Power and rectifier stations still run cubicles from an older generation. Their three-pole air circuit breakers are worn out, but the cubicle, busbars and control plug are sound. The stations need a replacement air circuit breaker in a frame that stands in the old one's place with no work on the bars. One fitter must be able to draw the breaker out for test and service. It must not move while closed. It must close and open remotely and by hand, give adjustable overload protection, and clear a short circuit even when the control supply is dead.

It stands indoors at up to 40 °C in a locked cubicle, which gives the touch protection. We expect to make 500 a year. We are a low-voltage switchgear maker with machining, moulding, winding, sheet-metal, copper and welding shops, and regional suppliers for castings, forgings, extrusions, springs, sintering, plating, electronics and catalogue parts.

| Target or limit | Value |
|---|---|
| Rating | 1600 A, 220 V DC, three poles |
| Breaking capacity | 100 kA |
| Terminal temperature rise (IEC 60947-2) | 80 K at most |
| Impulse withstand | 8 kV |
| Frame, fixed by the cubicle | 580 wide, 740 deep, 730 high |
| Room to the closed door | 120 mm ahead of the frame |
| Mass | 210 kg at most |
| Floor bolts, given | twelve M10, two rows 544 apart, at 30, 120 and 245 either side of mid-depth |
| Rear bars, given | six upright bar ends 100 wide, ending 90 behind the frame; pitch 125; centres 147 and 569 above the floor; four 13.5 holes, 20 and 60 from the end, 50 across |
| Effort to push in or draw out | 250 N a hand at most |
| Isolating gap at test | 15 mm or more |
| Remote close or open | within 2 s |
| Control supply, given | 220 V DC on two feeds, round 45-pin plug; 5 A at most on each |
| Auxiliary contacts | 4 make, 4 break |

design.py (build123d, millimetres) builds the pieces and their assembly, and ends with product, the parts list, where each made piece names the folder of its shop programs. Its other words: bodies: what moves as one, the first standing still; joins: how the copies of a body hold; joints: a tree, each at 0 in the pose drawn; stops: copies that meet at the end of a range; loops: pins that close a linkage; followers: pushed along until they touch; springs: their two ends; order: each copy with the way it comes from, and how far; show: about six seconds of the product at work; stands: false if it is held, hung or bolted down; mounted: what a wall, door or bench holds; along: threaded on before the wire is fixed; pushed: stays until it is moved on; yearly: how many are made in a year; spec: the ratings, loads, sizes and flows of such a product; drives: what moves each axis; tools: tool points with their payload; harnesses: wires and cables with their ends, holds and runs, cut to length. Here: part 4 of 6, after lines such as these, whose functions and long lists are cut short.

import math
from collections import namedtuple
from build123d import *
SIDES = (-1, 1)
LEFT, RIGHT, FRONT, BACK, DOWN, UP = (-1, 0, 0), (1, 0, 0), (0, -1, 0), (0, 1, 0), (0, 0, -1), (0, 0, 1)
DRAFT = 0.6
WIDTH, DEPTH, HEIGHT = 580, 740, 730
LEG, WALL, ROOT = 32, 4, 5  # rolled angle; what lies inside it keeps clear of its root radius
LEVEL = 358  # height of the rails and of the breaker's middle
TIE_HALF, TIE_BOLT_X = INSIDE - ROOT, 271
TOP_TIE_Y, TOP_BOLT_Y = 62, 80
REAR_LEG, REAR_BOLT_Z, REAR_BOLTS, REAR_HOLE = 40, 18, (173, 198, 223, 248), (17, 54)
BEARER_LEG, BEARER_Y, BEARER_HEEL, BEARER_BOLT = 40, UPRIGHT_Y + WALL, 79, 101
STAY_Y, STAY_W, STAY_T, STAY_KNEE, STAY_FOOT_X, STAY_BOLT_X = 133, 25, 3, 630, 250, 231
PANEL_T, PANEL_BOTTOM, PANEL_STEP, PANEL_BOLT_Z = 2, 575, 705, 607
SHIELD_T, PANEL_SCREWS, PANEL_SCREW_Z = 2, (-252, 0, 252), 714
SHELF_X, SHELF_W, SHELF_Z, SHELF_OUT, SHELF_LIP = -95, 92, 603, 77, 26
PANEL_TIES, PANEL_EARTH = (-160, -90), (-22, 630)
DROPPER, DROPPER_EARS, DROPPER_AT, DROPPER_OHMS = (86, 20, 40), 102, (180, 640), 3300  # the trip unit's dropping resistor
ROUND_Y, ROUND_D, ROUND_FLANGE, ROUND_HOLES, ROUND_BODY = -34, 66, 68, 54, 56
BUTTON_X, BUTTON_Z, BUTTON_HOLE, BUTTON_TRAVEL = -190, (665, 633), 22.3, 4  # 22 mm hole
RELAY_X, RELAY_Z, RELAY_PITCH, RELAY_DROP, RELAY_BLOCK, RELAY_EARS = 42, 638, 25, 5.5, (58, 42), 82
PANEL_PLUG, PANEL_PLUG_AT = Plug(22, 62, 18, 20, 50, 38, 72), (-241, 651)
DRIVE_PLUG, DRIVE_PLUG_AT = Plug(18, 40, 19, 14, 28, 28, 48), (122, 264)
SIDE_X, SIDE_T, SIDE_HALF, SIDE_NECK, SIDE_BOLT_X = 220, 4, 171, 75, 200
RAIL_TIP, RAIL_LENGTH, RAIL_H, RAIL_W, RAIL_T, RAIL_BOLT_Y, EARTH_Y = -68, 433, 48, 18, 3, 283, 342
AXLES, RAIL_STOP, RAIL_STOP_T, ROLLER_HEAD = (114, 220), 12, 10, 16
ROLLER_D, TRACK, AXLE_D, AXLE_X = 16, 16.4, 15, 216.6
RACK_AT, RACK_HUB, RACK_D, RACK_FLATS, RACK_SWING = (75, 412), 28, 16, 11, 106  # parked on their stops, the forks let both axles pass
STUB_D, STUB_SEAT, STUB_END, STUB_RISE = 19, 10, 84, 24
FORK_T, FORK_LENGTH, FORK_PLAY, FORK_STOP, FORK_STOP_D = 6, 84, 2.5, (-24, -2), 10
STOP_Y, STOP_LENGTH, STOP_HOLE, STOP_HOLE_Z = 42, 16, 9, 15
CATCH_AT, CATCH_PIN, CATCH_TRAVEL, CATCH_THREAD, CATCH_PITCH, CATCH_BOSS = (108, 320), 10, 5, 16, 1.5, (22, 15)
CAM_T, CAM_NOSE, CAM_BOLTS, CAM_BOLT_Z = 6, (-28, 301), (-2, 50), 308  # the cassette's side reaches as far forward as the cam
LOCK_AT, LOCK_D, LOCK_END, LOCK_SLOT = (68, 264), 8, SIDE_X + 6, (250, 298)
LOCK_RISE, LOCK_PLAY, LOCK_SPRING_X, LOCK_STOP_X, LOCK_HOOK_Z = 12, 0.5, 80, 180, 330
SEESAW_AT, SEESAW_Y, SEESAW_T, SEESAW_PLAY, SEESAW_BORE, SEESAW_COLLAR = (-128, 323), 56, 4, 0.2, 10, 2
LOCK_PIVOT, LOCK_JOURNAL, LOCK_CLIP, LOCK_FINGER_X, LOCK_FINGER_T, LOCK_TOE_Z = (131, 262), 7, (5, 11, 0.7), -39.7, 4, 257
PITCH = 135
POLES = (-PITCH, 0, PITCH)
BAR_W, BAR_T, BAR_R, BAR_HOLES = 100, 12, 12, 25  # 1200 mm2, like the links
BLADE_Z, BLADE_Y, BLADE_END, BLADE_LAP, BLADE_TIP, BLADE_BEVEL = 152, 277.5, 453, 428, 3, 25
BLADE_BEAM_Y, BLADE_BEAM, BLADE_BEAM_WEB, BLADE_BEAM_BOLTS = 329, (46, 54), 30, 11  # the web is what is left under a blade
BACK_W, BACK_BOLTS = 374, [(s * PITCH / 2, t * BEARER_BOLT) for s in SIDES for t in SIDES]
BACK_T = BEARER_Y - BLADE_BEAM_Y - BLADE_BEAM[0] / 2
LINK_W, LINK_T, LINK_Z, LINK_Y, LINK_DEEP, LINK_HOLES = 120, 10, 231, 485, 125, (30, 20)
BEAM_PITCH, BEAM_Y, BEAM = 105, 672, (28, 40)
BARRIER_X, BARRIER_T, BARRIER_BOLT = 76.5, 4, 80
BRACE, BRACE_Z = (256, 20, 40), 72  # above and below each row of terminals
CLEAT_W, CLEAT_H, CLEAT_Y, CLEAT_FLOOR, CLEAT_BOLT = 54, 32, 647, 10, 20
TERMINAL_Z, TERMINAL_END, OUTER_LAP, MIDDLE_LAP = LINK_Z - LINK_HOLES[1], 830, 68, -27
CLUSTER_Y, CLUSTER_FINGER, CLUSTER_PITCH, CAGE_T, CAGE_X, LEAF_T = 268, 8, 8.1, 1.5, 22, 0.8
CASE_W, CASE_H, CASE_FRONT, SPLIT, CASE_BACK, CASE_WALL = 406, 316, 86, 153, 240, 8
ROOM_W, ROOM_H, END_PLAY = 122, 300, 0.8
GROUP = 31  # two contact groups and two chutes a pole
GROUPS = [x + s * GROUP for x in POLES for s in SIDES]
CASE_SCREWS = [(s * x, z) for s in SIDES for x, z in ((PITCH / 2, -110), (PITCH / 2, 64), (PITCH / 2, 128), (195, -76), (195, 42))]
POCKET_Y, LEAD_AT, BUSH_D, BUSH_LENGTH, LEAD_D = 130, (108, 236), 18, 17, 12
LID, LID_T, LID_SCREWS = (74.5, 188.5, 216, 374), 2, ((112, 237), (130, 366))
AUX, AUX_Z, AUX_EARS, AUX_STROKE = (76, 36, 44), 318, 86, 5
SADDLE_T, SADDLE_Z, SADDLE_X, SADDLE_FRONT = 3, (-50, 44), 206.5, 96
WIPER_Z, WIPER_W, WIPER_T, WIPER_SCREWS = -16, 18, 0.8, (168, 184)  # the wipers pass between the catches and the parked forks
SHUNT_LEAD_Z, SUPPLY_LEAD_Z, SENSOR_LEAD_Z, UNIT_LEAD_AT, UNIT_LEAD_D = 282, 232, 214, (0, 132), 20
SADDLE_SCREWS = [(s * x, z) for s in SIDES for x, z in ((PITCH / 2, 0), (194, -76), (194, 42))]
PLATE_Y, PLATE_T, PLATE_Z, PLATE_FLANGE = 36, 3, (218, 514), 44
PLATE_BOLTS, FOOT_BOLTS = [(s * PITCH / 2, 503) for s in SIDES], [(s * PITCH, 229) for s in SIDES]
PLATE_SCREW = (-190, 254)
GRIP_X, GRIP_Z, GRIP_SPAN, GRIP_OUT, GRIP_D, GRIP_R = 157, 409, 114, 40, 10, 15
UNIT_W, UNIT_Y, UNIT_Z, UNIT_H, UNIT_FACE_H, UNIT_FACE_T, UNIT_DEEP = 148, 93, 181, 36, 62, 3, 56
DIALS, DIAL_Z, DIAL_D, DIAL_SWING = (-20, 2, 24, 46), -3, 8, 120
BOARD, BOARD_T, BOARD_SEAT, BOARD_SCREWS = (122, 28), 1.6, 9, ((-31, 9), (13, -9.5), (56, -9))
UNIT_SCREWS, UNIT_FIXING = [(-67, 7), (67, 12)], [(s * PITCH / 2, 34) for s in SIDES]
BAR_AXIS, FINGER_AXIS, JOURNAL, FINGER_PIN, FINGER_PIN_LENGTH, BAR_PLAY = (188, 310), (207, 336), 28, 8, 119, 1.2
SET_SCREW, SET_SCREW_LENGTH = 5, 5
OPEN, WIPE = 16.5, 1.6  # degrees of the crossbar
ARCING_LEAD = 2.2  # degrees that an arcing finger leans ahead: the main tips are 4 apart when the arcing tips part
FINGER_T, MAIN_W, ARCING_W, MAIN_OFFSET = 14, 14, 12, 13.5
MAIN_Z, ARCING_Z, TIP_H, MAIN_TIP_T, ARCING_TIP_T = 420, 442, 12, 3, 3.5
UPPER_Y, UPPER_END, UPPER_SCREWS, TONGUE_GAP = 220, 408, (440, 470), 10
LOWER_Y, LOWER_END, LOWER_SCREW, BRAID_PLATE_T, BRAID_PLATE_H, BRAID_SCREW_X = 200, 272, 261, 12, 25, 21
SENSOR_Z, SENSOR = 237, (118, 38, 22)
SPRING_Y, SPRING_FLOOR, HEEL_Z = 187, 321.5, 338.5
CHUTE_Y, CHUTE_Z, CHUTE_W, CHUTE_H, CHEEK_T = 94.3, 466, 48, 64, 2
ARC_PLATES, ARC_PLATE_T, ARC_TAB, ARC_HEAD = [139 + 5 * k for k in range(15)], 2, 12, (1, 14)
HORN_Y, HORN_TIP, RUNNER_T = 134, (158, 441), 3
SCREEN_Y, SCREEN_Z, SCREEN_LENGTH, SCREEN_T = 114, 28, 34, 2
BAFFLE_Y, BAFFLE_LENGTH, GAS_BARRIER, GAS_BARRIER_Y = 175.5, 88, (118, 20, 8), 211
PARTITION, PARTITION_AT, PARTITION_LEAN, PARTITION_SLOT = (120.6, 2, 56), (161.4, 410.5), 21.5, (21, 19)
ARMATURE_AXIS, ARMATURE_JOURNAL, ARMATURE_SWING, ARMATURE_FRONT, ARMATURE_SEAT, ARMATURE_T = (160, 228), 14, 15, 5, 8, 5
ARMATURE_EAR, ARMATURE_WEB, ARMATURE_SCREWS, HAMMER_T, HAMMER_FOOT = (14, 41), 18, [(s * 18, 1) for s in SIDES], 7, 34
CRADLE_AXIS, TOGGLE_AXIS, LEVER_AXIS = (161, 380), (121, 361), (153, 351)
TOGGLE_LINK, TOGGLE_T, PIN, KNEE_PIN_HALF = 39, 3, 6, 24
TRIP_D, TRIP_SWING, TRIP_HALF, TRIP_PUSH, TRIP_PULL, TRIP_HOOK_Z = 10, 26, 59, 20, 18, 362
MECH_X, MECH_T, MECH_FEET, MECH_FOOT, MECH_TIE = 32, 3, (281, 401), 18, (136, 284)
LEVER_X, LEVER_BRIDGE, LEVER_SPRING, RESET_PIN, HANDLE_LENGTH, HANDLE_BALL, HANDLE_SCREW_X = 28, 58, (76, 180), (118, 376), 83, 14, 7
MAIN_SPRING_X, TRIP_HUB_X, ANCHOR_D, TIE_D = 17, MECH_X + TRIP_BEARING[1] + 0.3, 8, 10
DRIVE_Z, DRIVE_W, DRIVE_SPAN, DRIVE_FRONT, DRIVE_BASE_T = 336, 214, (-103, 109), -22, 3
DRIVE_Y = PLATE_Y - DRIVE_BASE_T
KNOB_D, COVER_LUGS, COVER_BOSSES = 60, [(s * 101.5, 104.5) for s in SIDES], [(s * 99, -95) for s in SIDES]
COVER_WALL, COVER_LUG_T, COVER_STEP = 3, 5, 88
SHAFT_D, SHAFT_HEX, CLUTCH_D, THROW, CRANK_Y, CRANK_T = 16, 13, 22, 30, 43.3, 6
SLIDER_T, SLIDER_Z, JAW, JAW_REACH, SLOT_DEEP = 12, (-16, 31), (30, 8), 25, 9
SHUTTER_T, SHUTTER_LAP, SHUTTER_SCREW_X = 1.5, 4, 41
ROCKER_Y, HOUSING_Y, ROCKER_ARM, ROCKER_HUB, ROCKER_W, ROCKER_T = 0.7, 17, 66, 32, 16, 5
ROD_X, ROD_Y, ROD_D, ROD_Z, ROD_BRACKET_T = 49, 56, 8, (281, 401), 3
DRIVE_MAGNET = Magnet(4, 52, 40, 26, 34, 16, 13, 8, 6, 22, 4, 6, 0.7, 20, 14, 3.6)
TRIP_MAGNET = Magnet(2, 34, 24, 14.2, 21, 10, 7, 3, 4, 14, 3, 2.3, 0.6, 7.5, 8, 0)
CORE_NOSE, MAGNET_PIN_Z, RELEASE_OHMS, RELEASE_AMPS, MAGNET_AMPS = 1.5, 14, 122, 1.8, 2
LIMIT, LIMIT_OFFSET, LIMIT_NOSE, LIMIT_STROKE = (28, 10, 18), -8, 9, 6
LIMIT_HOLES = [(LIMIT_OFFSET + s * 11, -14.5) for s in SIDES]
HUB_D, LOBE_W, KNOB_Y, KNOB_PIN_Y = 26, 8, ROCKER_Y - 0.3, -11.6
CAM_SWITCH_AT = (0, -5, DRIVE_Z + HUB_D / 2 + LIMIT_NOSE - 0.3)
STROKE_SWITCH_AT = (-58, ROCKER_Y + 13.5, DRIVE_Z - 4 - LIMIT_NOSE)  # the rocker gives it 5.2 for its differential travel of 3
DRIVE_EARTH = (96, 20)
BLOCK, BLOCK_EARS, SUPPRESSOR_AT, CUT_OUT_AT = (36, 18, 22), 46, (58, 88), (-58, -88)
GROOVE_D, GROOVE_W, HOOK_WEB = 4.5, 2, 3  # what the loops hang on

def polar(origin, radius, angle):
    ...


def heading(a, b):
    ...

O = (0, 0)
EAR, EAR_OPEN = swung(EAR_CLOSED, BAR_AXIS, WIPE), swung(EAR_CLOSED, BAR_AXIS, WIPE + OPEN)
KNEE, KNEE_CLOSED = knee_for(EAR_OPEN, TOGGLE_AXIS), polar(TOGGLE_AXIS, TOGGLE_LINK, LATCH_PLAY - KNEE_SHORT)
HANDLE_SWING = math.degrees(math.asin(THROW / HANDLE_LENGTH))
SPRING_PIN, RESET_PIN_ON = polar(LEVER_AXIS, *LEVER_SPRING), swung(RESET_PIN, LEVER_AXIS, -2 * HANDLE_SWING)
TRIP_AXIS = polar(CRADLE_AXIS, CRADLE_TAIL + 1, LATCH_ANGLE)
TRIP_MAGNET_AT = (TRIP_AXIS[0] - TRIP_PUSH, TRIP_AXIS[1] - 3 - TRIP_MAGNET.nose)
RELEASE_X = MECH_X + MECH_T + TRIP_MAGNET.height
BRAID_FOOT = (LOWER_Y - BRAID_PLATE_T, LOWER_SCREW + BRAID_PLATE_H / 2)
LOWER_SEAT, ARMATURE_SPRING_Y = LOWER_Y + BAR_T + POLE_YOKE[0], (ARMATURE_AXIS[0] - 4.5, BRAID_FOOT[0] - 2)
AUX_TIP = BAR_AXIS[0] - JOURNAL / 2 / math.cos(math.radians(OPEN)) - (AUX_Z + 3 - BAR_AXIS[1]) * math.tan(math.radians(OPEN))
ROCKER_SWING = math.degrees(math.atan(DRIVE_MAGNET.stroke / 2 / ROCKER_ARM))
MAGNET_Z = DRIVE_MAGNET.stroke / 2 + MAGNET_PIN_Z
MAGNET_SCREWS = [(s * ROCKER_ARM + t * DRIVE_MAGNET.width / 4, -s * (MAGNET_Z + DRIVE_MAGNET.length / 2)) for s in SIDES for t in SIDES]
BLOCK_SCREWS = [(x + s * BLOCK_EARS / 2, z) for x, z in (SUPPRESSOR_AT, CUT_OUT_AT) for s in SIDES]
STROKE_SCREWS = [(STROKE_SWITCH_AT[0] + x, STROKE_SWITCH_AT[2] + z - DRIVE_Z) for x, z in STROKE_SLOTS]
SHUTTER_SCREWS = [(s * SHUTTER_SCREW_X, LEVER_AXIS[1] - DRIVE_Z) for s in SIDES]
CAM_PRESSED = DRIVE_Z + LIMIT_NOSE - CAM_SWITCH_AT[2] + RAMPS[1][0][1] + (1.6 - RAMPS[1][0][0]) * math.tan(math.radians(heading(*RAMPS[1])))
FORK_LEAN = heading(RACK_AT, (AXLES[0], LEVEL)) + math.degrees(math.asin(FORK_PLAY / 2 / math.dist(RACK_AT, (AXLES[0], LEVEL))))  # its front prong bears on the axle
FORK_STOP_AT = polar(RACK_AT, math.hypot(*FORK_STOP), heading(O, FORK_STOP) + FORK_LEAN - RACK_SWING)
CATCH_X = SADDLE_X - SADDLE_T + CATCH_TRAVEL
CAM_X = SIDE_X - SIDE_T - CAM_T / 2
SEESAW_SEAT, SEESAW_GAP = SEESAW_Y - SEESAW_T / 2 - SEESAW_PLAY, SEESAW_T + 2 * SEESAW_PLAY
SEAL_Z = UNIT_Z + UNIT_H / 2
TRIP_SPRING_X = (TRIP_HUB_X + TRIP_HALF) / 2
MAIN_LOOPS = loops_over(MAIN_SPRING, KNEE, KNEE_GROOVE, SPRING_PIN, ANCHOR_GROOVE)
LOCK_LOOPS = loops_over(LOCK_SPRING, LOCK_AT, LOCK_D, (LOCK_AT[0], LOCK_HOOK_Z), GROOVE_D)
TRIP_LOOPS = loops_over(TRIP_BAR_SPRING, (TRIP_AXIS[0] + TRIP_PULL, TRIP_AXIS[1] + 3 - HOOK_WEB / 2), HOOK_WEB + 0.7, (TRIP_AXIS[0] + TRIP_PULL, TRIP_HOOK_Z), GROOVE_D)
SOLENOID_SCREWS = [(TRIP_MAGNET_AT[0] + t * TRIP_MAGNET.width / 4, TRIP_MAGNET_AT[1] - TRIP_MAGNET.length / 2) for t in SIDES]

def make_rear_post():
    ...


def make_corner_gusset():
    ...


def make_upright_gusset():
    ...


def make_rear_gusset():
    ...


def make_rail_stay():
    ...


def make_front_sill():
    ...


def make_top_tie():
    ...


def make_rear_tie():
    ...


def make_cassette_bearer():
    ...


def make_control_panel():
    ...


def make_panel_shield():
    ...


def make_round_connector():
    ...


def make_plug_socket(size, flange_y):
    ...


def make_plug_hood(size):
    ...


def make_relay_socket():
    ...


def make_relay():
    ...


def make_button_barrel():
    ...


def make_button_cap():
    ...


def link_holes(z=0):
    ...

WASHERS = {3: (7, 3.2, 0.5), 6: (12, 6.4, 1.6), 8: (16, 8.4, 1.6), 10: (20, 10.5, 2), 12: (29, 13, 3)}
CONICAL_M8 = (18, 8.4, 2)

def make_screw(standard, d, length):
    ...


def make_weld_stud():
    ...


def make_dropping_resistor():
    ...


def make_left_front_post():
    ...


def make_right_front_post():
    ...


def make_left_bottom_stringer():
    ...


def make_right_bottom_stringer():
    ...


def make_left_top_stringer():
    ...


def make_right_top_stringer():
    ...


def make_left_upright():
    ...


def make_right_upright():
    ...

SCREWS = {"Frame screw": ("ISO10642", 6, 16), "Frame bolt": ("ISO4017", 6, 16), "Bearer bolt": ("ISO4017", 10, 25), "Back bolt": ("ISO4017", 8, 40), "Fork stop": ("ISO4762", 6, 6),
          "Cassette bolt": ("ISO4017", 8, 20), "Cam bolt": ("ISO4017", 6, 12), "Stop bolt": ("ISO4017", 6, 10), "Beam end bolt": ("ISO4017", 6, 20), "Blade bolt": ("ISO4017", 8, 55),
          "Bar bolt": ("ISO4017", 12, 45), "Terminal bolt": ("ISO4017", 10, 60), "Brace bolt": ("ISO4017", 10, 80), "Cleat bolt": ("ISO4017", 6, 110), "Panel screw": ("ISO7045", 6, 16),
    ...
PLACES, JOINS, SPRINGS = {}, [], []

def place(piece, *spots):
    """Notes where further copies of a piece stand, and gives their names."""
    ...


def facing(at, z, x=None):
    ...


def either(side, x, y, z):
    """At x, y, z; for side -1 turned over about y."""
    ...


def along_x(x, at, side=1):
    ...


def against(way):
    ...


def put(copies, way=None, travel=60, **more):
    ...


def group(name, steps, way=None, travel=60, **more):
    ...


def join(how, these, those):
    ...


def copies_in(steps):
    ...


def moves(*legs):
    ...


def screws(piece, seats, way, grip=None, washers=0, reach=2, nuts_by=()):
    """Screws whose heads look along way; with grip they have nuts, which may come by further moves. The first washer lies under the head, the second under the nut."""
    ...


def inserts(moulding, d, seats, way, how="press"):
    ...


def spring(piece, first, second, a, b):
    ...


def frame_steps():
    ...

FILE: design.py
def cassette_steps():
    steps = []
    for s, hand in zip(SIDES, ("Left", "Right")):
        out, x = (s, 0, 0), s * SIDE_X
        plate = place(f"{hand} cassette side", Pos(x, 0, LEVEL))
        rail = place("Rail", either(s, x, RAIL_TIP, LEVEL))
        boss = place("Earth boss", along_x(x + s * RAIL_T, (EARTH_Y, LEVEL), s))
        stop = place("Lever stop", facing((x + s * RAIL_W / 2, STOP_Y + STOP_LENGTH / 2, LEVEL + RAIL_H / 2), UP, out))
        catch = place("Catch boss", along_x(s * CATCH_X, CATCH_AT, s))
        join("weld", plate + boss + stop, rail)
        join("weld", catch, plate)
        steps += group(f"{hand.lower()} cassette side", [
            put(rail), put(boss, out), put(stop, UP), put(plate, against(out)), put(catch, out), *screws("Fork stop", [(x - s * SIDE_T, *FORK_STOP_AT)], against(out)),
            *screws("Stop bolt", [(x + s * RAIL_W, STOP_Y + STOP_LENGTH / 2, LEVEL + RAIL_H / 2 + STOP_HOLE_Z)], out, washers=1),
            *screws("Frame bolt", [(x + s * RAIL_T, RAIL_BOLT_Y, LEVEL)], out, RAIL_T + SIDE_T, 1)], path=moves((against(out), 60), (FRONT, 450)))
        steps += screws("Cassette bolt", [(s * SIDE_BOLT_X, BEARER_Y - SIDE_T, LEVEL + t * BEARER_BOLT) for t in SIDES], FRONT, SIDE_T + WALL)
        steps += screws("Screw M5x10", [(s * STAY_BOLT_X, STAY_Y, LEVEL + RAIL_H / 2 + STAY_T)], UP)
    steps += [put(place("Cassette back", Pos(0, BEARER_Y, LEVEL)), FRONT, 450),
              *screws("Back bolt", [(x, BEARER_Y - BACK_T, LEVEL + z) for x, z in BACK_BOLTS], FRONT, BACK_T + WALL, 2)]
    for t in SIDES:
        steps.append(put(place("Blade beam", either(t, 0, BLADE_BEAM_Y, LEVEL + t * BLADE_Z)), (0, 0, t)))
        for s in SIDES:
            steps += screws("Beam end bolt", [(s * SIDE_X, BLADE_BEAM_Y + k * BLADE_BEAM_BOLTS, LEVEL + t * BLADE_Z) for k in SIDES], (s, 0, 0), washers=1)
    return steps


def bar_steps():
    steps = []
    for k in (0, -1, 1):
        s, x, kind = k or 1, k * BEAM_PITCH, "Outer" if k else "Middle"
        steps += group(f"terminal beam {k + 2}", [
            put(place("Terminal beam", Pos(x, BEAM_Y, LEVEL))),
            put(place(f"{kind} terminal", *[either(s, x, BEAM_Y, LEVEL + t * TERMINAL_Z) for t in SIDES]), (s, 0, 0), 100),
            *screws("Terminal bolt", [(x - s * BEAM[0] / 2, BEAM_Y, LEVEL + t * TERMINAL_Z + u * BAR_HOLES) for t in SIDES for u in SIDES], (-s, 0, 0), BEAM[0] + BAR_T, 2),
            *[put(place("Beam cleat", either(t, x, BEAM_Y, HEIGHT / 2 + t * (HEIGHT / 2 - WALL))), (0, 0, t)) for t in SIDES]], FRONT, 150)
        steps += screws("Cleat bolt", [(x + t * CLEAT_BOLT, CLEAT_Y, HEIGHT / 2 + t * (HEIGHT / 2 - REAR_BOLT_Z)) for t in SIDES], FRONT, DEPTH - CLEAT_Y, 2, reach=60)
    for t in SIDES:
        z, out, middle = LEVEL + t * BLADE_Z, (0, 0, t), LEVEL + t * LINK_Z
        seats = lambda y: [(x + s * BAR_HOLES, y, z + t * BAR_T / 2) for x in POLES for s in SIDES]
        steps += [put(place("Blade", *[Pos(x, BLADE_Y, z) for x in POLES]), out),
                  *screws("Blade bolt", seats(BLADE_BEAM_Y), out, BLADE_BEAM_WEB + BAR_T, 2),
                  put(place("Riser", *[either(t, x, LINK_Y, z) for x in POLES]), BACK),
                  *screws("Bar bolt", seats(BLADE_LAP), out, 2 * BAR_T, 2),
                  put(place("Middle link", Pos(0, LINK_Y, middle)) + place("Outer link", *[either(s, s * PITCH, LINK_Y, middle) for s in SIDES]), UP, 130),
                  *screws("Bar bolt", [(x + u, LINK_Y - BAR_T, v) for x in POLES for u, v in link_holes(middle)], FRONT, BAR_T + LINK_T, 2),
                  *screws("Bar bolt", [(x, LINK_Y + LINK_DEEP - LINK_T, LEVEL + t * TERMINAL_Z + u * LINK_HOLES[1]) for x in (-BEAM_PITCH - OUTER_LAP, MIDDLE_LAP, BEAM_PITCH + OUTER_LAP) for u in SIDES],
                          FRONT, LINK_T + BAR_T, 2, nuts_by=[(LEFT, 18)])]
    for s in SIDES:
        outside, heights = BEAM_PITCH + BEAM[0] / 2, [LEVEL + t * BARRIER_BOLT for t in SIDES]
        steps += [put(place("Phase barrier", either(s, s * BARRIER_X, BEAM_Y, LEVEL)), BACK, 300),
                  put(place("Barrier spacer", *[along_x(s * (BARRIER_X + BARRIER_T), (BEAM_Y, z), s) for z in heights]), BACK, 100),
                  *screws("Terminal bolt", [(s * outside, BEAM_Y, z) for z in heights], (s, 0, 0), outside - BARRIER_X, 2)]
    for t in SIDES:
        back, heights = BEAM_Y + BEAM[1] / 2, [LEVEL + u * TERMINAL_Z + t * BRACE_Z for u in SIDES]
        steps.append(put(place("Beam brace", *[Pos(0, back, z) for z in heights]), BACK, 200))
        for k in (-1, 0, 1):
            steps += screws("Brace bolt", [(k * BEAM_PITCH, back + BRACE[1], z) for z in heights], BACK, BEAM[1] + BRACE[1], 2, nuts_by=[((0, 0, t), 100), ((k or -1, 0, 0), 35), (BACK, 220)])
    return steps


BODIES = {"frame": [], "truck": []}
RELEASES, CATCHES = ("shunt trip", "overcurrent trip"), ("left catch", "right catch")
FINGERS = []  # body, x, the finger, its tip, and the fixed tip that it meets


def magnet_steps(kind, m, spot, body):
    """Coil, core and sprung plunger in their yoke."""
    plane = Plane(spot)
    ahead, open_side = tuple(plane.z_dir), tuple(-plane.y_dir)
    yoke, bobbin, coil, core, plunger, rod = (place(f"{kind} {piece}", spot) for piece in ("yoke", "bobbin", "coil", "core", "plunger", "push rod"))
    clip = place(f"{kind} clip", spot * Pos(0, 0, CORE_NOSE + m.cushion))
    rings = place("Magnet buffer", spot * Pos(0, 0, CORE_NOSE)) + place("Washer M8", spot * Pos(0, 0, CORE_NOSE + m.cushion - WASHERS[8][2])) if m.cushion else []
    coil_spring = spring(f"{kind} spring", "truck", body, plane.from_local_coords((0, 0, -m.length)), plane.from_local_coords((0, 0, -m.length - m.spring)))
    join("glue", coil, bobbin)  # varnish
    join("press", core, yoke)
    join("press", rod, plunger)
    join("glue", rings[:1], core)
    BODIES[body] = rod + plunger + clip + rings[1:]
    return [put(yoke), *group(f"{body} coil", [put(bobbin), put(coil, in_place="wound")], open_side), put(core, against(ahead), 80),
            put(coil_spring, against(ahead)), *group(f"{body} plunger", [put(plunger), put(rod, ahead)], against(ahead), 110),
            *[put([ring], ahead, 30) for ring in rings], put(clip, tuple(-plane.x_dir), 30)]

def mechanism_steps():
    """Cradle, toggle, handle lever and trip bar between two side plates, and the releases on their outer faces."""
    cradle = place("Cradle", Pos(0, *CRADLE_AXIS))
    upper = place("Upper link", *[Pos(s * 4.3, *TOGGLE_AXIS) * Rot(heading(TOGGLE_AXIS, KNEE), 0, 0) for s in SIDES])
    lower = place("Lower link", *[Pos(s * 8, *EAR_OPEN) * Rot(heading(EAR_OPEN, KNEE), 0, 0) for s in SIDES])
    toggle_pin, knee_pin = place("Toggle pin", along_x(-6, TOGGLE_AXIS)), place("Knee pin", along_x(0, KNEE))
    off = Pos(0, *LEVER_AXIS) * Rot(HANDLE_SWING, 0, 0)
    lever, handle = place("Handle lever", off), place("Breaker handle", off * Pos(0, -LEVER_BRIDGE - MECH_T, 0))
    pins = place("Spring pin", along_x(0, SPRING_PIN)) + place("Reset pin", along_x(0, RESET_PIN))
    clips = place("Reset pin clip", *[facing((s * (LEVER_X - 0.25), *RESET_PIN), (-s, 0, 0), DOWN) for s in SIDES])
    inward = tuple(Plane(off).y_dir)
    seats = lambda depth: [(off * Pos(s * HANDLE_SCREW_X, -LEVER_BRIDGE - depth, 0)).position for s in SIDES]
    lever_steps = [put(lever), put(pins, LEFT, 70), put(clips, UP, 30), *group("breaker handle", [put(handle), inserts(handle, 4, seats(MECH_T), inward)], against(inward)), *screws("Screw M4x12", seats(0), inward)]
    plates = [place(f"{hand} mechanism side", Pos(s * MECH_X, *LEVER_AXIS))[0] for s, hand in zip(SIDES, ("Left", "Right"))]
    ties = place("Tie pin", *[along_x(0, at) for at in (CRADLE_AXIS, MECH_TIE)])
    pivots = place("Lever pivot", *[along_x(s * MECH_X, LEVER_AXIS, s) for s in SIDES])
    spacers = place("Cradle spacer", *[along_x(s * MECH_X, CRADLE_AXIS, -s) for s in SIDES])
    trip_bar, trip_lever = (place(piece, Pos(0, *TRIP_AXIS)) for piece in ("Trip bar", "Trip lever"))
    join("glue", trip_lever, trip_bar)
    join("press", toggle_pin + knee_pin, upper)
    join("press", pins, lever)
    outer, inner = (place(f"Trip bearing {ring} ring", *[along_x(s * MECH_X, TRIP_AXIS, s) for s in SIDES]) for ring in ("outer", "inner"))
    join("glue", inner, trip_bar)  # retaining compound
    for plate, pivot, ring in zip(plates, pivots, outer):
        join("stake", ties + [pivot], [plate])
        join("glue", [ring], [plate])
    finger, finger_pivot = place("Interlock finger", Pos(LOCK_FINGER_X, *LOCK_PIVOT)), place("Interlock pivot", along_x(-MECH_X - MECH_T, LOCK_PIVOT))
    join("stake", finger_pivot, plates[:1])
    BODIES.update({"cradle": cradle, "toggle": upper + toggle_pin + knee_pin, "lower links": lower, "handle": copies_in(lever_steps),
                   "trip bar": trip_bar + trip_lever + inner, "interlock finger": finger})
    mains = [spring("Main spring", "toggle", "handle", *[(s * MAIN_SPRING_X, *end) for end in MAIN_LOOPS])[0] for s in SIDES]
    steps = [put(plates[:1]), put(outer[:1] + inner[:1], LEFT), put(finger_pivot, LEFT), put(ties + pivots[:1], RIGHT), put(spacers[:1], RIGHT, 80),
             *group("toggle", [put(cradle), put(toggle_pin, LEFT), put(upper[:1], LEFT), put(upper[1:], RIGHT), put(knee_pin, LEFT), put(lower[:1], LEFT), put(lower[1:], RIGHT),
                               *group("handle lever", lever_steps, FRONT, 90), put(mains, DOWN, 20)], RIGHT, 80), put(spacers[1:], RIGHT),
             *group("right mechanism side", [put(plates[1:]), put(outer[1:] + inner[1:], RIGHT), put(pivots[1:], LEFT)], RIGHT), put(trip_lever, BACK, 80), put(trip_bar, RIGHT, 130)]
    steps += [put(finger, LEFT), put(place("Interlock clip", facing((LOCK_FINGER_X - LOCK_FINGER_T / 2 - 0.3, *LOCK_PIVOT), LEFT, UP)), DOWN, 30)]
    for s, plate, body in zip(SIDES, plates, RELEASES):
        out = (s, 0, 0)
        hook = place("Trip spring pin", along_x(s * MECH_X, (TRIP_AXIS[0] + TRIP_PULL, TRIP_HOOK_Z), s))
        join("press", hook, [plate])
        spot = facing((s * RELEASE_X, *TRIP_MAGNET_AT), UP, (0, s, 0))
        steps += [put(hook, out), put(spring("Trip bar spring", "trip bar", "truck", *[(s * TRIP_SPRING_X, *end) for end in TRIP_LOOPS]), out),
                  *group(body, magnet_steps("Release", TRIP_MAGNET, spot, body), out), *screws("Screw M3x5", [(s * MECH_X, *at) for at in SOLENOID_SCREWS], against(out))]
    return steps


def armature_steps():
    """One bar with an armature for each pole; a spring over the middle pole's screw holds it off the yokes."""
    rest = Pos(0, *ARMATURE_AXIS) * Rot(ARMATURE_SWING, 0, 0)
    back = tuple(Plane(rest).y_dir)
    steps = [put(place("Armature bar", rest)), put(place("Armature", *[rest * Pos(x, ARMATURE_SEAT, 0) for x in POLES]), back),
             *screws("Screw M4x20", [(rest * Pos(x + u, -ARMATURE_FRONT, z)).position for x in POLES for u, z in ARMATURE_SCREWS], against(back))]
    BODIES["armatures"] = copies_in(steps)
    return [put(spring("Armature spring", "armatures", "truck", *[(0, y, LOWER_SCREW) for y in ARMATURE_SPRING_Y]), FRONT, 120),
            *group("armatures", steps, path=moves((FRONT, 23), (DOWN, 30), (FRONT, 120)))]


def pole_steps():
    """Base, conductors, moving contacts with the mechanism, and chutes."""
    opened = Pos(0, *BAR_AXIS) * Rot(OPEN, 0, 0) * Pos(0, -BAR_AXIS[0], -BAR_AXIS[1])
    up, back = tuple(Plane(opened).z_dir), tuple(Plane(opened).y_dir)
    crossbar, core = (place(piece, opened * Pos(0, *BAR_AXIS)) for piece in ("Crossbar", "Crossbar core"))
    join("overmould", crossbar, core)
    BODIES["crossbar"] = crossbar + core
    base, anchors = place("Case base", Pos(0, SPLIT, LEVEL)), place("Case insert", *[facing((x, SPLIT, LEVEL + z), FRONT, RIGHT) for x, z in CASE_SCREWS])
    join("overmould", base, anchors)
    steps = [put(base), put(anchors, FRONT), inserts(base, 6, [(x, CASE_BACK, LEVEL + z) for x, z in SADDLE_SCREWS], BACK),
             inserts(base, 5, [(s * PITCH / 2, SPLIT, z) for s in SIDES for z in MECH_FEET], FRONT), inserts(base, 10, [(x, LOWER_SEAT, LOWER_SCREW) for x in POLES], FRONT),
             put(place("Pole yoke", *[Pos(x, LOWER_SEAT, LOWER_SCREW) for x in POLES]), FRONT, 90),
             put(place("Current sensor", *[Pos(x, LOWER_Y + BAR_T / 2, SENSOR_Z) for x in POLES]), FRONT, 90),
             put(place("Lower conductor", *[Pos(x, LOWER_Y, LEVEL - BLADE_Z) for x in POLES]), DOWN, 90)]
    moving, springs = [], []
    for n, x in enumerate((0, -PITCH, PITCH), 1):
        conductor = place("Upper conductor", Pos(x, UPPER_Y, LEVEL + BLADE_Z))
        plate = place("Braid plate", Pos(x, LOWER_Y, LOWER_SCREW))
        fixed, fingers, tips, braids = [], [], [], []
        for centre in (x - GROUP, x + GROUP):
            main = place("Fixed main tip", Pos(centre, UPPER_Y - MAIN_TIP_T, MAIN_Z))
            arcing = place("Arcing tip", Pos(centre, UPPER_Y - ARCING_TIP_T, ARCING_Z))
            fixed += main + arcing + place("Arc runner", Pos(centre, UPPER_Y, ARCING_Z + TIP_H / 2 + 0.5))
            for k in (-1, 0, 1):
                u, kind, body = centre + k * MAIN_OFFSET, "Main" if k else "Arcing", f"finger {len(FINGERS) + 1}"
                finger = place(f"{kind} finger", opened * Pos(u, *FINGER_AXIS))
                tip = place(f"{kind} tip", opened * Pos(u, *FINGER_AXIS) * Rot(0 if k else -ARCING_LEAD, 0, 0) * Pos(0, FINGER_T / 2, (MAIN_Z if k else ARCING_Z) - FINGER_AXIS[1]))
                springs += spring("Contact spring" if k else "Arcing spring", "crossbar", body, *[(opened * Pos(u, SPRING_Y, z)).position for z in (SPRING_FLOOR, HEEL_Z)])
                join("solder", tip, finger)  # silver brazed
                foot, head = (place(f"Braid {end} end", Pos(u, *BRAID_FOOT)) for end in ("fixed", "moving"))
                join("weld", foot, plate)
                join("weld", head, finger)
                BODIES[body] = finger + tip + head
                FINGERS.append((body, u, finger[0], tip[0], (main if k else arcing)[0]))
                fingers, tips, braids = fingers + finger, tips + tip, braids + foot + head
        join("solder", fixed, conductor)  # silver brazed
        steps += group(f"fixed contact {n}", [put(conductor), put(fixed, FRONT)], UP, 120)
        pin = place("Finger pin", opened * along_x(x - FINGER_PIN_LENGTH / 2, FINGER_AXIS))
        keeper = place("Set screw", opened * facing((x, FINGER_AXIS[0] + FINGER_PIN / 2 + SET_SCREW_LENGTH, FINGER_AXIS[1]), BACK))
        BODIES["crossbar"] += pin + keeper
        moving += [*group(f"moving contact {n}", [put(plate), put(braids, UP), put(fingers, against(back)), put(tips, back)], path=moves((UP, 0.1), (back, 80))),
                   put(pin, RIGHT if x > 0 else LEFT, 270), put(keeper, back)]
    ear_pin = place("Crossbar pin", along_x(-10, EAR_OPEN))
    moving = [put(crossbar), put(core, LEFT), put(springs, up), *group("mechanism", mechanism_steps(), FRONT), put(ear_pin, LEFT, 200), *moving]
    join("press", ear_pin, BODIES["lower links"])
    BODIES["lower links"] = BODIES["lower links"] + ear_pin
    behind = lambda y: [facing((x, y, z), BACK, RIGHT) for x in POLES for z in UPPER_SCREWS]
    steps += [*screws("Conductor screw", [(x, UPPER_Y, z) for x in POLES for z in UPPER_SCREWS], FRONT, reach=80),
              put(place("Conical washer M8", *behind(CASE_BACK)), BACK), put(place("Nut M8", *behind(CASE_BACK + CONICAL_M8[2])), BACK),
              *group("moving system", moving, FRONT, 100),
              *screws("Braid plate screw", [(x, LOWER_Y - BRAID_PLATE_T, LOWER_SCREW) for x in POLES], FRONT, washers=1),
              put(place("Conical washer M8", *[facing((x + s * BRAID_SCREW_X, BRAID_FOOT[0], LOWER_SCREW), FRONT) for x in POLES for s in SIDES]), FRONT, 100),
              *screws("Braid joint screw", [(x + s * BRAID_SCREW_X, BRAID_FOOT[0] - CONICAL_M8[2], LOWER_SCREW) for x in POLES for s in SIDES], FRONT, reach=100),
              *screws("Screw M5x16", [(s * PITCH / 2, SPLIT - MECH_T, z) for s in SIDES for z in MECH_FEET], FRONT), *armature_steps()]
    leaning = Pos(0, *PARTITION_AT) * Rot(PARTITION_LEAN, 0, 0)
    partition = place("Partition", leaning)
    roof = LEVEL + ROOM_H / 2 - (GAS_BARRIER_Y + GAS_BARRIER[1] / 2 - SPLIT) * math.tan(math.radians(DRAFT))
    barriers = place("Gas barrier", *[Pos(x, GAS_BARRIER_Y, roof - GAS_BARRIER[2] / 2) for x in POLES])
    join("glue", barriers + partition, base)
    steps += [put(barriers, FRONT, 90), put(partition, tuple(Plane(leaning).z_dir), 120)]
    for n, x in enumerate(GROUPS, 1):
        cheeks = place("Chute cheek", *[Pos(x + s * (CHUTE_W - CHEEK_T) / 2, CHUTE_Y, CHUTE_Z) for s in SIDES])
        plates = place("Arc plate", *[Pos(x, y, CHUTE_Z) for y in ARC_PLATES])
        join("stake", plates, cheeks)
        plates += place("Arc horn", Pos(x, HORN_Y, CHUTE_Z)) + place("Vent screen", Pos(x, SCREEN_Y, CHUTE_Z + SCREEN_Z)) + place("Chute baffle", Pos(x, BAFFLE_Y, CHUTE_Z + SCREEN_Z))
        steps += group(f"arc chute {n}", [put(cheeks[:1]), put(plates, RIGHT, 10), put(cheeks[1:], RIGHT, 10)], FRONT, 130)
    return steps


def cluster_steps():
    steps, y = [], CLUSTER_Y + CAGE_T / 2
    spots = [(x, LEVEL + t * BLADE_Z) for t in SIDES for x in GROUPS]
    cages = place("Cluster cage", *[Pos(x, y, z) for x, z in spots])
    steps += [put(cages, BACK), *screws("Screw M5x10", [(x, CLUSTER_Y + CAGE_T, z) for x, z in spots], BACK)]
    for u in SIDES:
        for k in (-1.5, -0.5, 0.5, 1.5):
            steps.append(put(place("Cluster finger", *[either(u, x + k * CLUSTER_PITCH, y, z + u * BAR_T / 2) for x, z in spots]), path=moves((UP, u * 4.5), (BACK, 60))))
        leaves = place("Cluster leaf spring", *[either(u, x, y, z + u * (BAR_T / 2 + 13)) for x, z in spots])
        JOINS.extend([leaf, cage, "snap"] for leaf, cage in zip(leaves, cages))
        steps.append(put(leaves, BACK))
    return steps


def trip_unit_steps():
    at, front = Pos(0, UNIT_Y, UNIT_Z), UNIT_Y - UNIT_FACE_T
    row = lambda piece, y: place(piece, *[at * Pos(x, y, DIAL_Z) * Rot(90, 0, 0) for x in DIALS])
    board = place("Trip board", at * Pos(0, BOARD_SEAT + BOARD_T, 0) * Rot(90, 0, 0))
    trimmers, rotors, dials = row("Setting trimmer", BOARD_SEAT), row("Trimmer rotor", BOARD_SEAT), row("Setting dial", 0)
    join("solder", trimmers, board)
    for n, (rotor, dial) in enumerate(zip(rotors, dials), 1):
        join("press", [dial], [rotor])
        BODIES[f"dial {n}"] = [rotor, dial]
    housing, seal = place("Trip unit housing", at), place("Lead seal", Pos(*UNIT_LEAD_AT, SEAL_Z))
    join("glue", seal, housing)
    return [*group("trip unit housing", [put(housing), put(seal, UP)], DOWN),
            *group("trip unit", [put(board), put(trimmers + rotors, FRONT), put(dials, FRONT), put(place("Trip unit face", at), FRONT),
                                 *screws("Tapping screw", [(x, UNIT_Y + BOARD_SEAT + BOARD_T, UNIT_Z + z) for x, z in BOARD_SCREWS], BACK)], FRONT),
            *screws("Tapping screw", [(x, front, UNIT_Z + z) for x, z in UNIT_SCREWS], FRONT),
            *screws("Screw M4x12", [(x, front, UNIT_Z + z) for x, z in UNIT_FIXING], FRONT)]


def operator_steps():
    on_axis = lambda y, way=BACK, x=RIGHT: facing((0, y, DRIVE_Z), way, x)
    base, housing = place("Operator base", Pos(0, DRIVE_Y, DRIVE_Z)), place("Bearing housing", on_axis(HOUSING_Y))
    brackets = place("Rod bracket", *[either(-t, 0, PLATE_Y, z) for t, z in zip(SIDES, ROD_Z)])
    backstop, clutch = place("Backstop clutch", on_axis(HOUSING_Y)), place("Drive clutch", on_axis(ROCKER_Y))
    rocker = place("Rocker", Pos(0, ROCKER_Y, DRIVE_Z) * Rot(0, ROCKER_SWING, 0))
    shaft, crank = place("Crank shaft", on_axis(CRANK_Y + CRANK_T, FRONT)), place("Crank", on_axis(CRANK_Y, BACK, DOWN))
    crank_pin = place("Crank pin", facing((0, CRANK_Y, DRIVE_Z - THROW), BACK))
    knob, knob_pin = place("Knob", on_axis(KNOB_Y, FRONT)), place("Knob pin", Pos(0, KNOB_PIN_Y, DRIVE_Z - 15))
    slider, rods = place("Slider", Pos(0, ROD_Y, DRIVE_Z - THROW)), place("Guide rod", *[Pos(s * ROD_X, ROD_Y, ROD_Z[0] + ROD_BRACKET_T) for s in SIDES])
    tappets = place("Interlock tappet", *[Pos(s * ROD_X, LOCK_AT[0], LOCK_AT[1] + LOCK_D / 2) for s in SIDES])
    cam_bracket, stroke_bracket = place("Cam switch bracket", either(-1, *CAM_SWITCH_AT)), place("Stroke switch bracket", either(1, *STROKE_SWITCH_AT))
    join("weld", housing + brackets + cam_bracket, base)
    for these, those in ((backstop, housing), (clutch, rocker), (shaft + crank_pin, crank), (knob_pin, shaft + knob), (tappets, slider)):
        join("press", these, those)
    shutter = [put(place("Handle shutter", Pos(0, ROD_Y + SLIDER_T / 2, DRIVE_Z - THROW)), BACK),
               *screws("Screw M3x5", [(u, ROD_Y + SLIDER_T / 2 + SHUTTER_T, DRIVE_Z - THROW + v) for u, v in SHUTTER_SCREWS], BACK)]
    BODIES.update({"crank": shaft + crank + crank_pin + knob + knob_pin, "rocker": rocker + clutch, "slider": slider + tappets + copies_in(shutter)})
    steps = [put(base), put(housing, FRONT), put(brackets, BACK), put(cam_bracket, FRONT), put(backstop, FRONT),
             put(stroke_bracket, FRONT), *screws("Screw M3x5", [(u, DRIVE_Y - 2, DRIVE_Z + v) for u, v in STROKE_SCREWS], FRONT, washers=1),
             *group("crank", [put(crank), put(shaft, FRONT), put(crank_pin, BACK)], BACK, 90), *group("rocker", [put(rocker), put(clutch, FRONT)], FRONT)]
    for s, body in zip(SIDES, ("left magnet", "right magnet")):
        spot = facing((s * ROCKER_ARM, DRIVE_Y - DRIVE_MAGNET.height, DRIVE_Z - s * MAGNET_Z), (0, 0, s), (s, 0, 0))
        unit = magnet_steps("Magnet", DRIVE_MAGNET, spot, body)
        pin = place("Magnet pin", spot * facing((0, -DRIVE_MAGNET.pin / 2, MAGNET_PIN_Z), BACK))
        join("press", pin, BODIES[body][:1])
        BODIES[body] += pin
        steps += group(body, unit + [put(pin, BACK, 20)], FRONT)
    steps += [*screws("Screw M4x8", [(u, PLATE_Y, DRIVE_Z + v) for u, v in MAGNET_SCREWS], BACK), put(knob, FRONT), put(knob_pin, UP, 35),
              *group("slider", [put(slider), put(tappets, DOWN), put(rods, UP, 130), *shutter], BACK)]
    for z, way in zip(ROD_Z, (DOWN, UP)):
        steps += screws("Screw M4x12", [(s * ROD_X, ROD_Y, z) for s in SIDES], way)
    for s, body, at, pressed in ((-1, "cam switch", CAM_SWITCH_AT, CAM_PRESSED), (1, "stroke switch", STROKE_SWITCH_AT, 0)):
        spot = either(s, *at)
        BODIES[body] = place(f"{body.capitalize()} plunger", spot * Pos(0, 0, -3 - pressed))
        steps += [put(place(body.capitalize(), spot) + BODIES[body], (0, 0, -s), 30),
                  *screws("Screw M3x12", [(spot * Pos(u, -LIMIT[1] / 2, v)).position for u, v in LIMIT_HOLES], FRONT)]
    (x, z), cover = DRIVE_PLUG_AT, place("Operator cover", Pos(0, DRIVE_Y, DRIVE_Z))
    return steps + [put(place("Earth screw", facing((DRIVE_EARTH[0], DRIVE_Y - 0.8, DRIVE_Z + DRIVE_EARTH[1]), FRONT)), FRONT),
                    *[put(place(piece, Pos(u, DRIVE_Y, DRIVE_Z + v)), FRONT) for piece, (u, v) in (("Coil suppressor", SUPPRESSOR_AT), ("Thermal cut-out", CUT_OUT_AT))],
                    *screws("Screw M3x5", [(u, DRIVE_Y - 3, DRIVE_Z + v) for u, v in BLOCK_SCREWS], FRONT),
                    put(place("Operator socket", Pos(x, DRIVE_Y, z)), FRONT), *screws("Screw M3x5", [(x, DRIVE_Y - 3, z + s * DRIVE_PLUG.ears / 2) for s in SIDES], FRONT),
                    *group("operator cover", [put(cover), inserts(cover, 4, [(u, DRIVE_Y, DRIVE_Z + v) for u, v in COVER_BOSSES], BACK, "glue")], FRONT, 80),
                    *screws("Screw M4x12", [(u, PLATE_Y, DRIVE_Z + v) for u, v in COVER_BOSSES], BACK)]


def breaker_steps():
    inside = PLATE_Y + PLATE_T
    rod = place("Interlock rod", along_x(0, LOCK_AT))
    clips = place("Push-on washer", *[along_x(s * (CASE_W / 2 + 0.5), LOCK_AT, s) for s in SIDES])
    join("press", clips, rod)
    stop_z = LOCK_AT[1] + LOCK_RISE + PIN / 2 + math.sqrt(LOCK_D ** 2 - GROOVE_W ** 2) / 2  # the rod rises into the grooves of two studs
    saddle = place("Saddle", Pos(0, CASE_BACK, LEVEL))
    bosses = place("Axle boss", *[along_x(s * SADDLE_X, (y, LEVEL), s) for s in SIDES for y in AXLES])
    plate = place("Front plate", Pos(0, PLATE_Y, LEVEL))
    studs = place("Interlock stud", *[facing((s * x, inside, z), BACK) for x, z in ((LOCK_SPRING_X, LOCK_HOOK_Z), (LOCK_STOP_X, stop_z)) for s in SIDES])
    springs = [spring("Interlock spring", "interlock", "truck", *[(s * LOCK_SPRING_X, *end) for end in LOCK_LOOPS])[0] for s in SIDES]
    fulcrum = lambda y: (SEESAW_AT[0], y, SEESAW_AT[1])
    lever, lever_boss = place("Interlock lever", Pos(fulcrum(SEESAW_Y))), place("Interlock boss", facing(fulcrum(inside), BACK))
    join("weld", bosses, saddle)
    join("weld", studs + lever_boss, plate)  # stud welded
    BODIES.update({"interlock": rod + clips, "interlock lever": lever})
    cover, bush = place("Case cover", Pos(0, SPLIT, LEVEL)), place("Cable bush", along_x(0.5 - CASE_W / 2, LEAD_AT))
    join("press", bush, cover)
    BODIES["auxiliary plunger"] = place("Auxiliary plunger", facing((-PITCH, AUX_TIP, AUX_Z), FRONT))
    buffers, lid_screws = place("Opening buffer", *[Pos(x, SPLIT, LEVEL) for x in POLES]), lambda y: [(s * x, y, z) for s in SIDES for x, z in LID_SCREWS]
    join("glue", buffers, cover)
    threaded = [put(cover), inserts(cover, 8, [(x, CASE_FRONT, z) for x, z in PLATE_BOLTS + FOOT_BOLTS], FRONT),
                inserts(cover, 4, [(x, UNIT_Y, UNIT_Z + z) for x, z in UNIT_FIXING] + [(s * AUX_EARS / 2 - PITCH, POCKET_Y, AUX_Z) for s in SIDES] + lid_screws(CASE_FRONT), FRONT),
                put(buffers, BACK)]
    return [*pole_steps(), *group("case cover", threaded, FRONT, 140), *screws("Case screw", [(x, CASE_FRONT, LEVEL + z) for x, z in CASE_SCREWS], FRONT, washers=1), put(bush, LEFT),
            put(place("Auxiliary switch", Pos(-PITCH, POCKET_Y, AUX_Z)) + BODIES["auxiliary plunger"], FRONT, 100),
            *screws("Screw M4x8", [(s * AUX_EARS / 2 - PITCH, POCKET_Y - 3, AUX_Z) for s in SIDES], FRONT),
            *cluster_steps(), *group("saddle", [put(saddle), put(bosses[:2], LEFT), put(bosses[2:], RIGHT)], BACK, 160),
            *screws("Saddle bolt", [(x, CASE_BACK + SADDLE_T, LEVEL + z) for x, z in SADDLE_SCREWS], BACK),
            put(place("Earth wiper", *[either(s, s * WIPER_SCREWS[0], CASE_BACK + SADDLE_T, LEVEL + WIPER_Z) for s in SIDES]), BACK),
            *screws("Screw M4x8", [(s * x, CASE_BACK + SADDLE_T + WIPER_T, LEVEL + WIPER_Z) for s in SIDES for x in WIPER_SCREWS], BACK), *trip_unit_steps(),
            put(place("Pocket lid", *[facing(at, UP, way) for at, way in zip(lid_screws(CASE_FRONT - LID_T / 2)[::2], (LEFT, RIGHT))]), FRONT),
            *screws("Screw M4x8", lid_screws(CASE_FRONT - LID_T), FRONT),
            put(place("Plate spacer", *[facing((x, inside, z), BACK) for x, z in PLATE_BOLTS + FOOT_BOLTS]), FRONT),
            *group("front plate", [put(plate), put(studs + lever_boss, BACK), put(lever, path=moves((RIGHT, 16), (BACK, 40))),
                                   put(place("Interlock bush", facing(fulcrum(SEESAW_SEAT), BACK)), BACK), *screws("Screw M5x16", [fulcrum(SEESAW_SEAT + SEESAW_GAP + SEESAW_COLLAR)], BACK),
                                   put(place("Pull handle", *[Pos(s * GRIP_X, PLATE_Y, GRIP_Z) for s in SIDES]), FRONT),
                                   *screws("Screw M5x10", [(s * GRIP_X, inside, GRIP_Z + t * GRIP_SPAN / 2) for s in SIDES for t in SIDES], BACK),
                                   *screws("Screw M4x8", [(PLATE_SCREW[0], PLATE_Y, PLATE_SCREW[1])], FRONT)], FRONT),
            *screws("Front plate bolt", [(x, PLATE_Y, z) for x, z in PLATE_BOLTS], FRONT, washers=1),
            *group("operator", operator_steps(), FRONT, 100), *screws("Front plate bolt", [(x, DRIVE_Y, z) for x, z in FOOT_BOLTS], FRONT, washers=1),
            *screws("Screw M4x12", [(u, DRIVE_Y - COVER_LUG_T, DRIVE_Z + v) for u, v in COVER_LUGS], FRONT),  # through cover and base into the front plate
            put(rod, RIGHT, 460), put(clips[:1], LEFT, 30), put(clips[1:], RIGHT, 30), put(springs, BACK, 10)]


def truck_steps():
    """The breaker, on its rollers, runs from a lifting table into the open rails."""
    steps = breaker_steps()
    for s in SIDES:
        steps += [put(place("Roller", *[along_x(s * (AXLE_X + 0.2), (y, LEVEL), s) for y in AXLES]), (s, 0, 0), 25),
                  put(place("Roller screw", *[along_x(s * AXLE_X, (y, LEVEL), s) for y in AXLES]), (s, 0, 0), 40)]
    hood = place("Operator plug", Pos(DRIVE_PLUG_AT[0], DRIVE_Y - DRIVE_PLUG.deep, DRIVE_PLUG_AT[1]))
    join("press", hood, ["Operator socket-1"])
    return [*group("breaker", steps, FRONT, 400), put(hood, FRONT)]


def racking_steps():
    steps, lean = [], (0, *polar(O, 1, FORK_LEAN))
    rise = (0, *polar(O, 1, 180 - STUB_RISE))
    for s, body in zip(SIDES, ("left racking lever", "right racking lever")):
        out, inner = (s, 0, 0), SIDE_X - SIDE_T - 0.3
        spot = facing((s * (SIDE_X + 0.5), *RACK_AT), out, rise)
        hub, stub = place("Racking hub", spot), place("Racking stub", spot * facing((STUB_SEAT, 0, 10), RIGHT))
        fork = place("Racking fork", facing((s * (inner - FORK_T / 2), *RACK_AT), RIGHT, lean))
        clip = place("Racking clip", facing((s * (inner - FORK_T - 1.4), *RACK_AT), out, against(rise)))
        washer = place("Racking wave washer", along_x(s * SIDE_X, RACK_AT, s))
        join("weld", stub, hub)
        BODIES[body] = hub + stub + fork + clip
        steps += [put(fork, path=moves((lean, -40), (FRONT, 200))), *group(body, [put(hub), put(stub, rise), put(washer, against(out))], path=moves((out, 16), (UP, 30))), put(clip, rise, 100),
                  put(place("Interlock cam", Pos(s * CAM_X, *LOCK_AT)), FRONT, 160),
                  *screws("Cam bolt", [(s * SIDE_X, y, CAM_BOLT_Z) for y in CAM_BOLTS], out, washers=1)]
    for s, body in zip(SIDES, CATCHES):
        seat = along_x(s * (CATCH_X + CATCH_BOSS[1]), CATCH_AT, s)
        BODIES[body] = place("Catch pin", seat)
        steps.append(put(place("Catch body", seat) + BODIES[body], (s, 0, 0)))
    for s, hand in zip(SIDES, ("left", "right")):
        x, y = s * (SIDE_X + RAIL_W - RAIL_STOP / 2), RAIL_TIP + RAIL_STOP / 2
        stop, end = place("Rail stop", Pos(x, y, LEVEL)), place("Rail end", either(s, s * SIDE_X, RAIL_TIP, LEVEL))
        join("weld", end, stop)
        steps += group(f"{hand} rail stop", [put(stop), put(end, FRONT)], FRONT)
        for t in SIDES:
            steps += screws("Screw M5x10", [(x, y, LEVEL + t * RAIL_H / 2)], (0, 0, t))
    return steps


def panel_steps():
    back = WALL + PANEL_T
    earth = facing((PANEL_EARTH[0], back, PANEL_EARTH[1]), BACK)
    panel, stud = place("Control panel", Pos(0, WALL, PANEL_BOTTOM)), place("Earth stud", earth)
    join("weld", stud, panel)
    steps = [put(panel), put(stud, BACK), put(place("Nut M4", earth * Pos(0, 0, 1.6)), BACK)]
    feet = [facing((DROPPER_AT[0] + s * DROPPER_EARS / 2, back, DROPPER_AT[1]), BACK) for s in SIDES]
    studs = place("Weld stud", *feet)
    join("weld", studs, panel)
    steps += [put(studs, BACK), put(place("Dropping resistor", Pos(DROPPER_AT[0], back, DROPPER_AT[1])), BACK), put(place("Nut M4", *[foot * Pos(0, 0, 2) for foot in feet]), BACK)]
    for name, z in zip(("Off button", "On button"), BUTTON_Z):
        spot = facing((BUTTON_X, WALL, z), FRONT, UP)
        BODIES[name.lower()] = place(name, spot)
        steps += [put(place("Button barrel", spot) + BODIES[name.lower()], FRONT), put(place("Button nut", spot), BACK), put(place("Button block", spot), BACK)]
    socket = place("Relay socket", Pos(RELAY_X, WALL, RELAY_Z))
    relays = place("Relay", *[Pos(RELAY_X + s * RELAY_PITCH / 2, WALL + 9, RELAY_Z - RELAY_DROP) for s in SIDES])
    x, z = PANEL_PLUG_AT
    inlet, hood = place("Panel socket", Pos(x, WALL, z)), place("Panel plug", Pos(x, WALL - PANEL_PLUG.deep, z))
    join("press", relays, socket)
    join("press", hood, inlet)
    steps += [put(socket, BACK), *screws("Screw M4x12", [(RELAY_X + s * RELAY_EARS / 2, WALL, RELAY_Z) for s in SIDES], FRONT, PANEL_T + 3), put(relays, FRONT),
              put(inlet, BACK), *screws("Screw M3x5", [(x, back + 3, z + s * PANEL_PLUG.ears / 2) for s in SIDES], BACK),
              put(place("Round connector", Pos(SHELF_X, ROUND_Y, SHELF_Z)), UP),
              *screws("Screw M3x5", [(SHELF_X + a * ROUND_HOLES / 2, ROUND_Y + b * ROUND_HOLES / 2, SHELF_Z + 3) for a in SIDES for b in SIDES], UP)]
    return [put(place("Panel shield", Pos(0, TOP_TIE_Y - SHIELD_T, PANEL_SCREW_Z)), DOWN, 200), *group("control panel", steps, path=moves((DOWN, 400), (BACK, 130))),
            *screws("Frame screw", [(s * TIE_BOLT_X, 0, PANEL_BOLT_Z) for s in SIDES], FRONT, back, nuts_by=[(BACK, 20), (DOWN, 100)]),
            *screws("Panel screw", [(u, TOP_TIE_Y - SHIELD_T - PANEL_T, PANEL_SCREW_Z) for u in PANEL_SCREWS], FRONT, PANEL_T + SHIELD_T + WALL), put(hood, FRONT)]


FIXED_STEPS = frame_steps() + panel_steps() + cassette_steps() + bar_steps()
TRUCK_STEPS = truck_steps()
ORDER = FIXED_STEPS + TRUCK_STEPS + racking_steps()
BODIES["truck"] = [c for c in copies_in(TRUCK_STEPS) if not any(c in body for body in BODIES.values())]


def fitted(piece, shape=None):
    shape = shape or make_screw(*SCREWS[piece])
    return [spot * shape for spot in PLACES[piece]]

if __name__ == "__main__":
    assembly = Compound(children=[
        *fitted("Left front post", make_left_front_post()),  # Left front post
        *fitted("Right front post", make_right_front_post()),  # Right front post
        *fitted("Rear post", make_rear_post()),  # Rear post
        *fitted("Left bottom stringer", make_left_bottom_stringer()),  # Left bottom stringer
        *fitted("Right bottom stringer", make_right_bottom_stringer()),  # Right bottom stringer
        *fitted("Left top stringer", make_left_top_stringer()),  # Left top stringer
        *fitted("Right top stringer", make_right_top_stringer()),  # Right top stringer
        *fitted("Left upright", make_left_upright()),  # Left upright
        *fitted("Right upright", make_right_upright()),  # Right upright
        *fitted("Corner gusset", make_corner_gusset()),  # Corner gusset
        *fitted("Upright gusset", make_upright_gusset()),  # Upright gusset
        *fitted("Rear gusset", make_rear_gusset()),  # Rear gusset
        *fitted("Rail stay", make_rail_stay()),  # Rail stay
        *fitted("Front sill", make_front_sill()),  # Front sill
        *fitted("Top tie", make_top_tie()),  # Top tie
        *fitted("Rear tie", make_rear_tie()),  # Rear tie
        *fitted("Cassette bearer", make_cassette_bearer()),  # Cassette bearer
        *fitted("Control panel", make_control_panel()),  # Control panel
        *fitted("Earth stud", make_weld_stud()),  # Earth stud
        *fitted("Weld stud", make_weld_stud()),  # Weld stud
        *fitted("Dropping resistor", make_dropping_resistor()),  # Dropping resistor
        *fitted("Panel shield", make_panel_shield()),  # Panel shield
        *fitted("Round connector", make_round_connector()),  # Round connector
        *fitted("Panel socket", make_plug_socket(PANEL_PLUG, PANEL_T)),  # Panel socket
        *fitted("Panel plug", make_plug_hood(PANEL_PLUG)),  # Panel plug
        *fitted("Relay socket", make_relay_socket()),  # Relay socket
        *fitted("Relay", make_relay()),  # Relay
        *fitted("Button barrel", make_button_barrel()),  # Button barrel
        *fitted("Off button", make_button_cap()),  # Off button
        *fitted("On button", make_button_cap()),  # On button
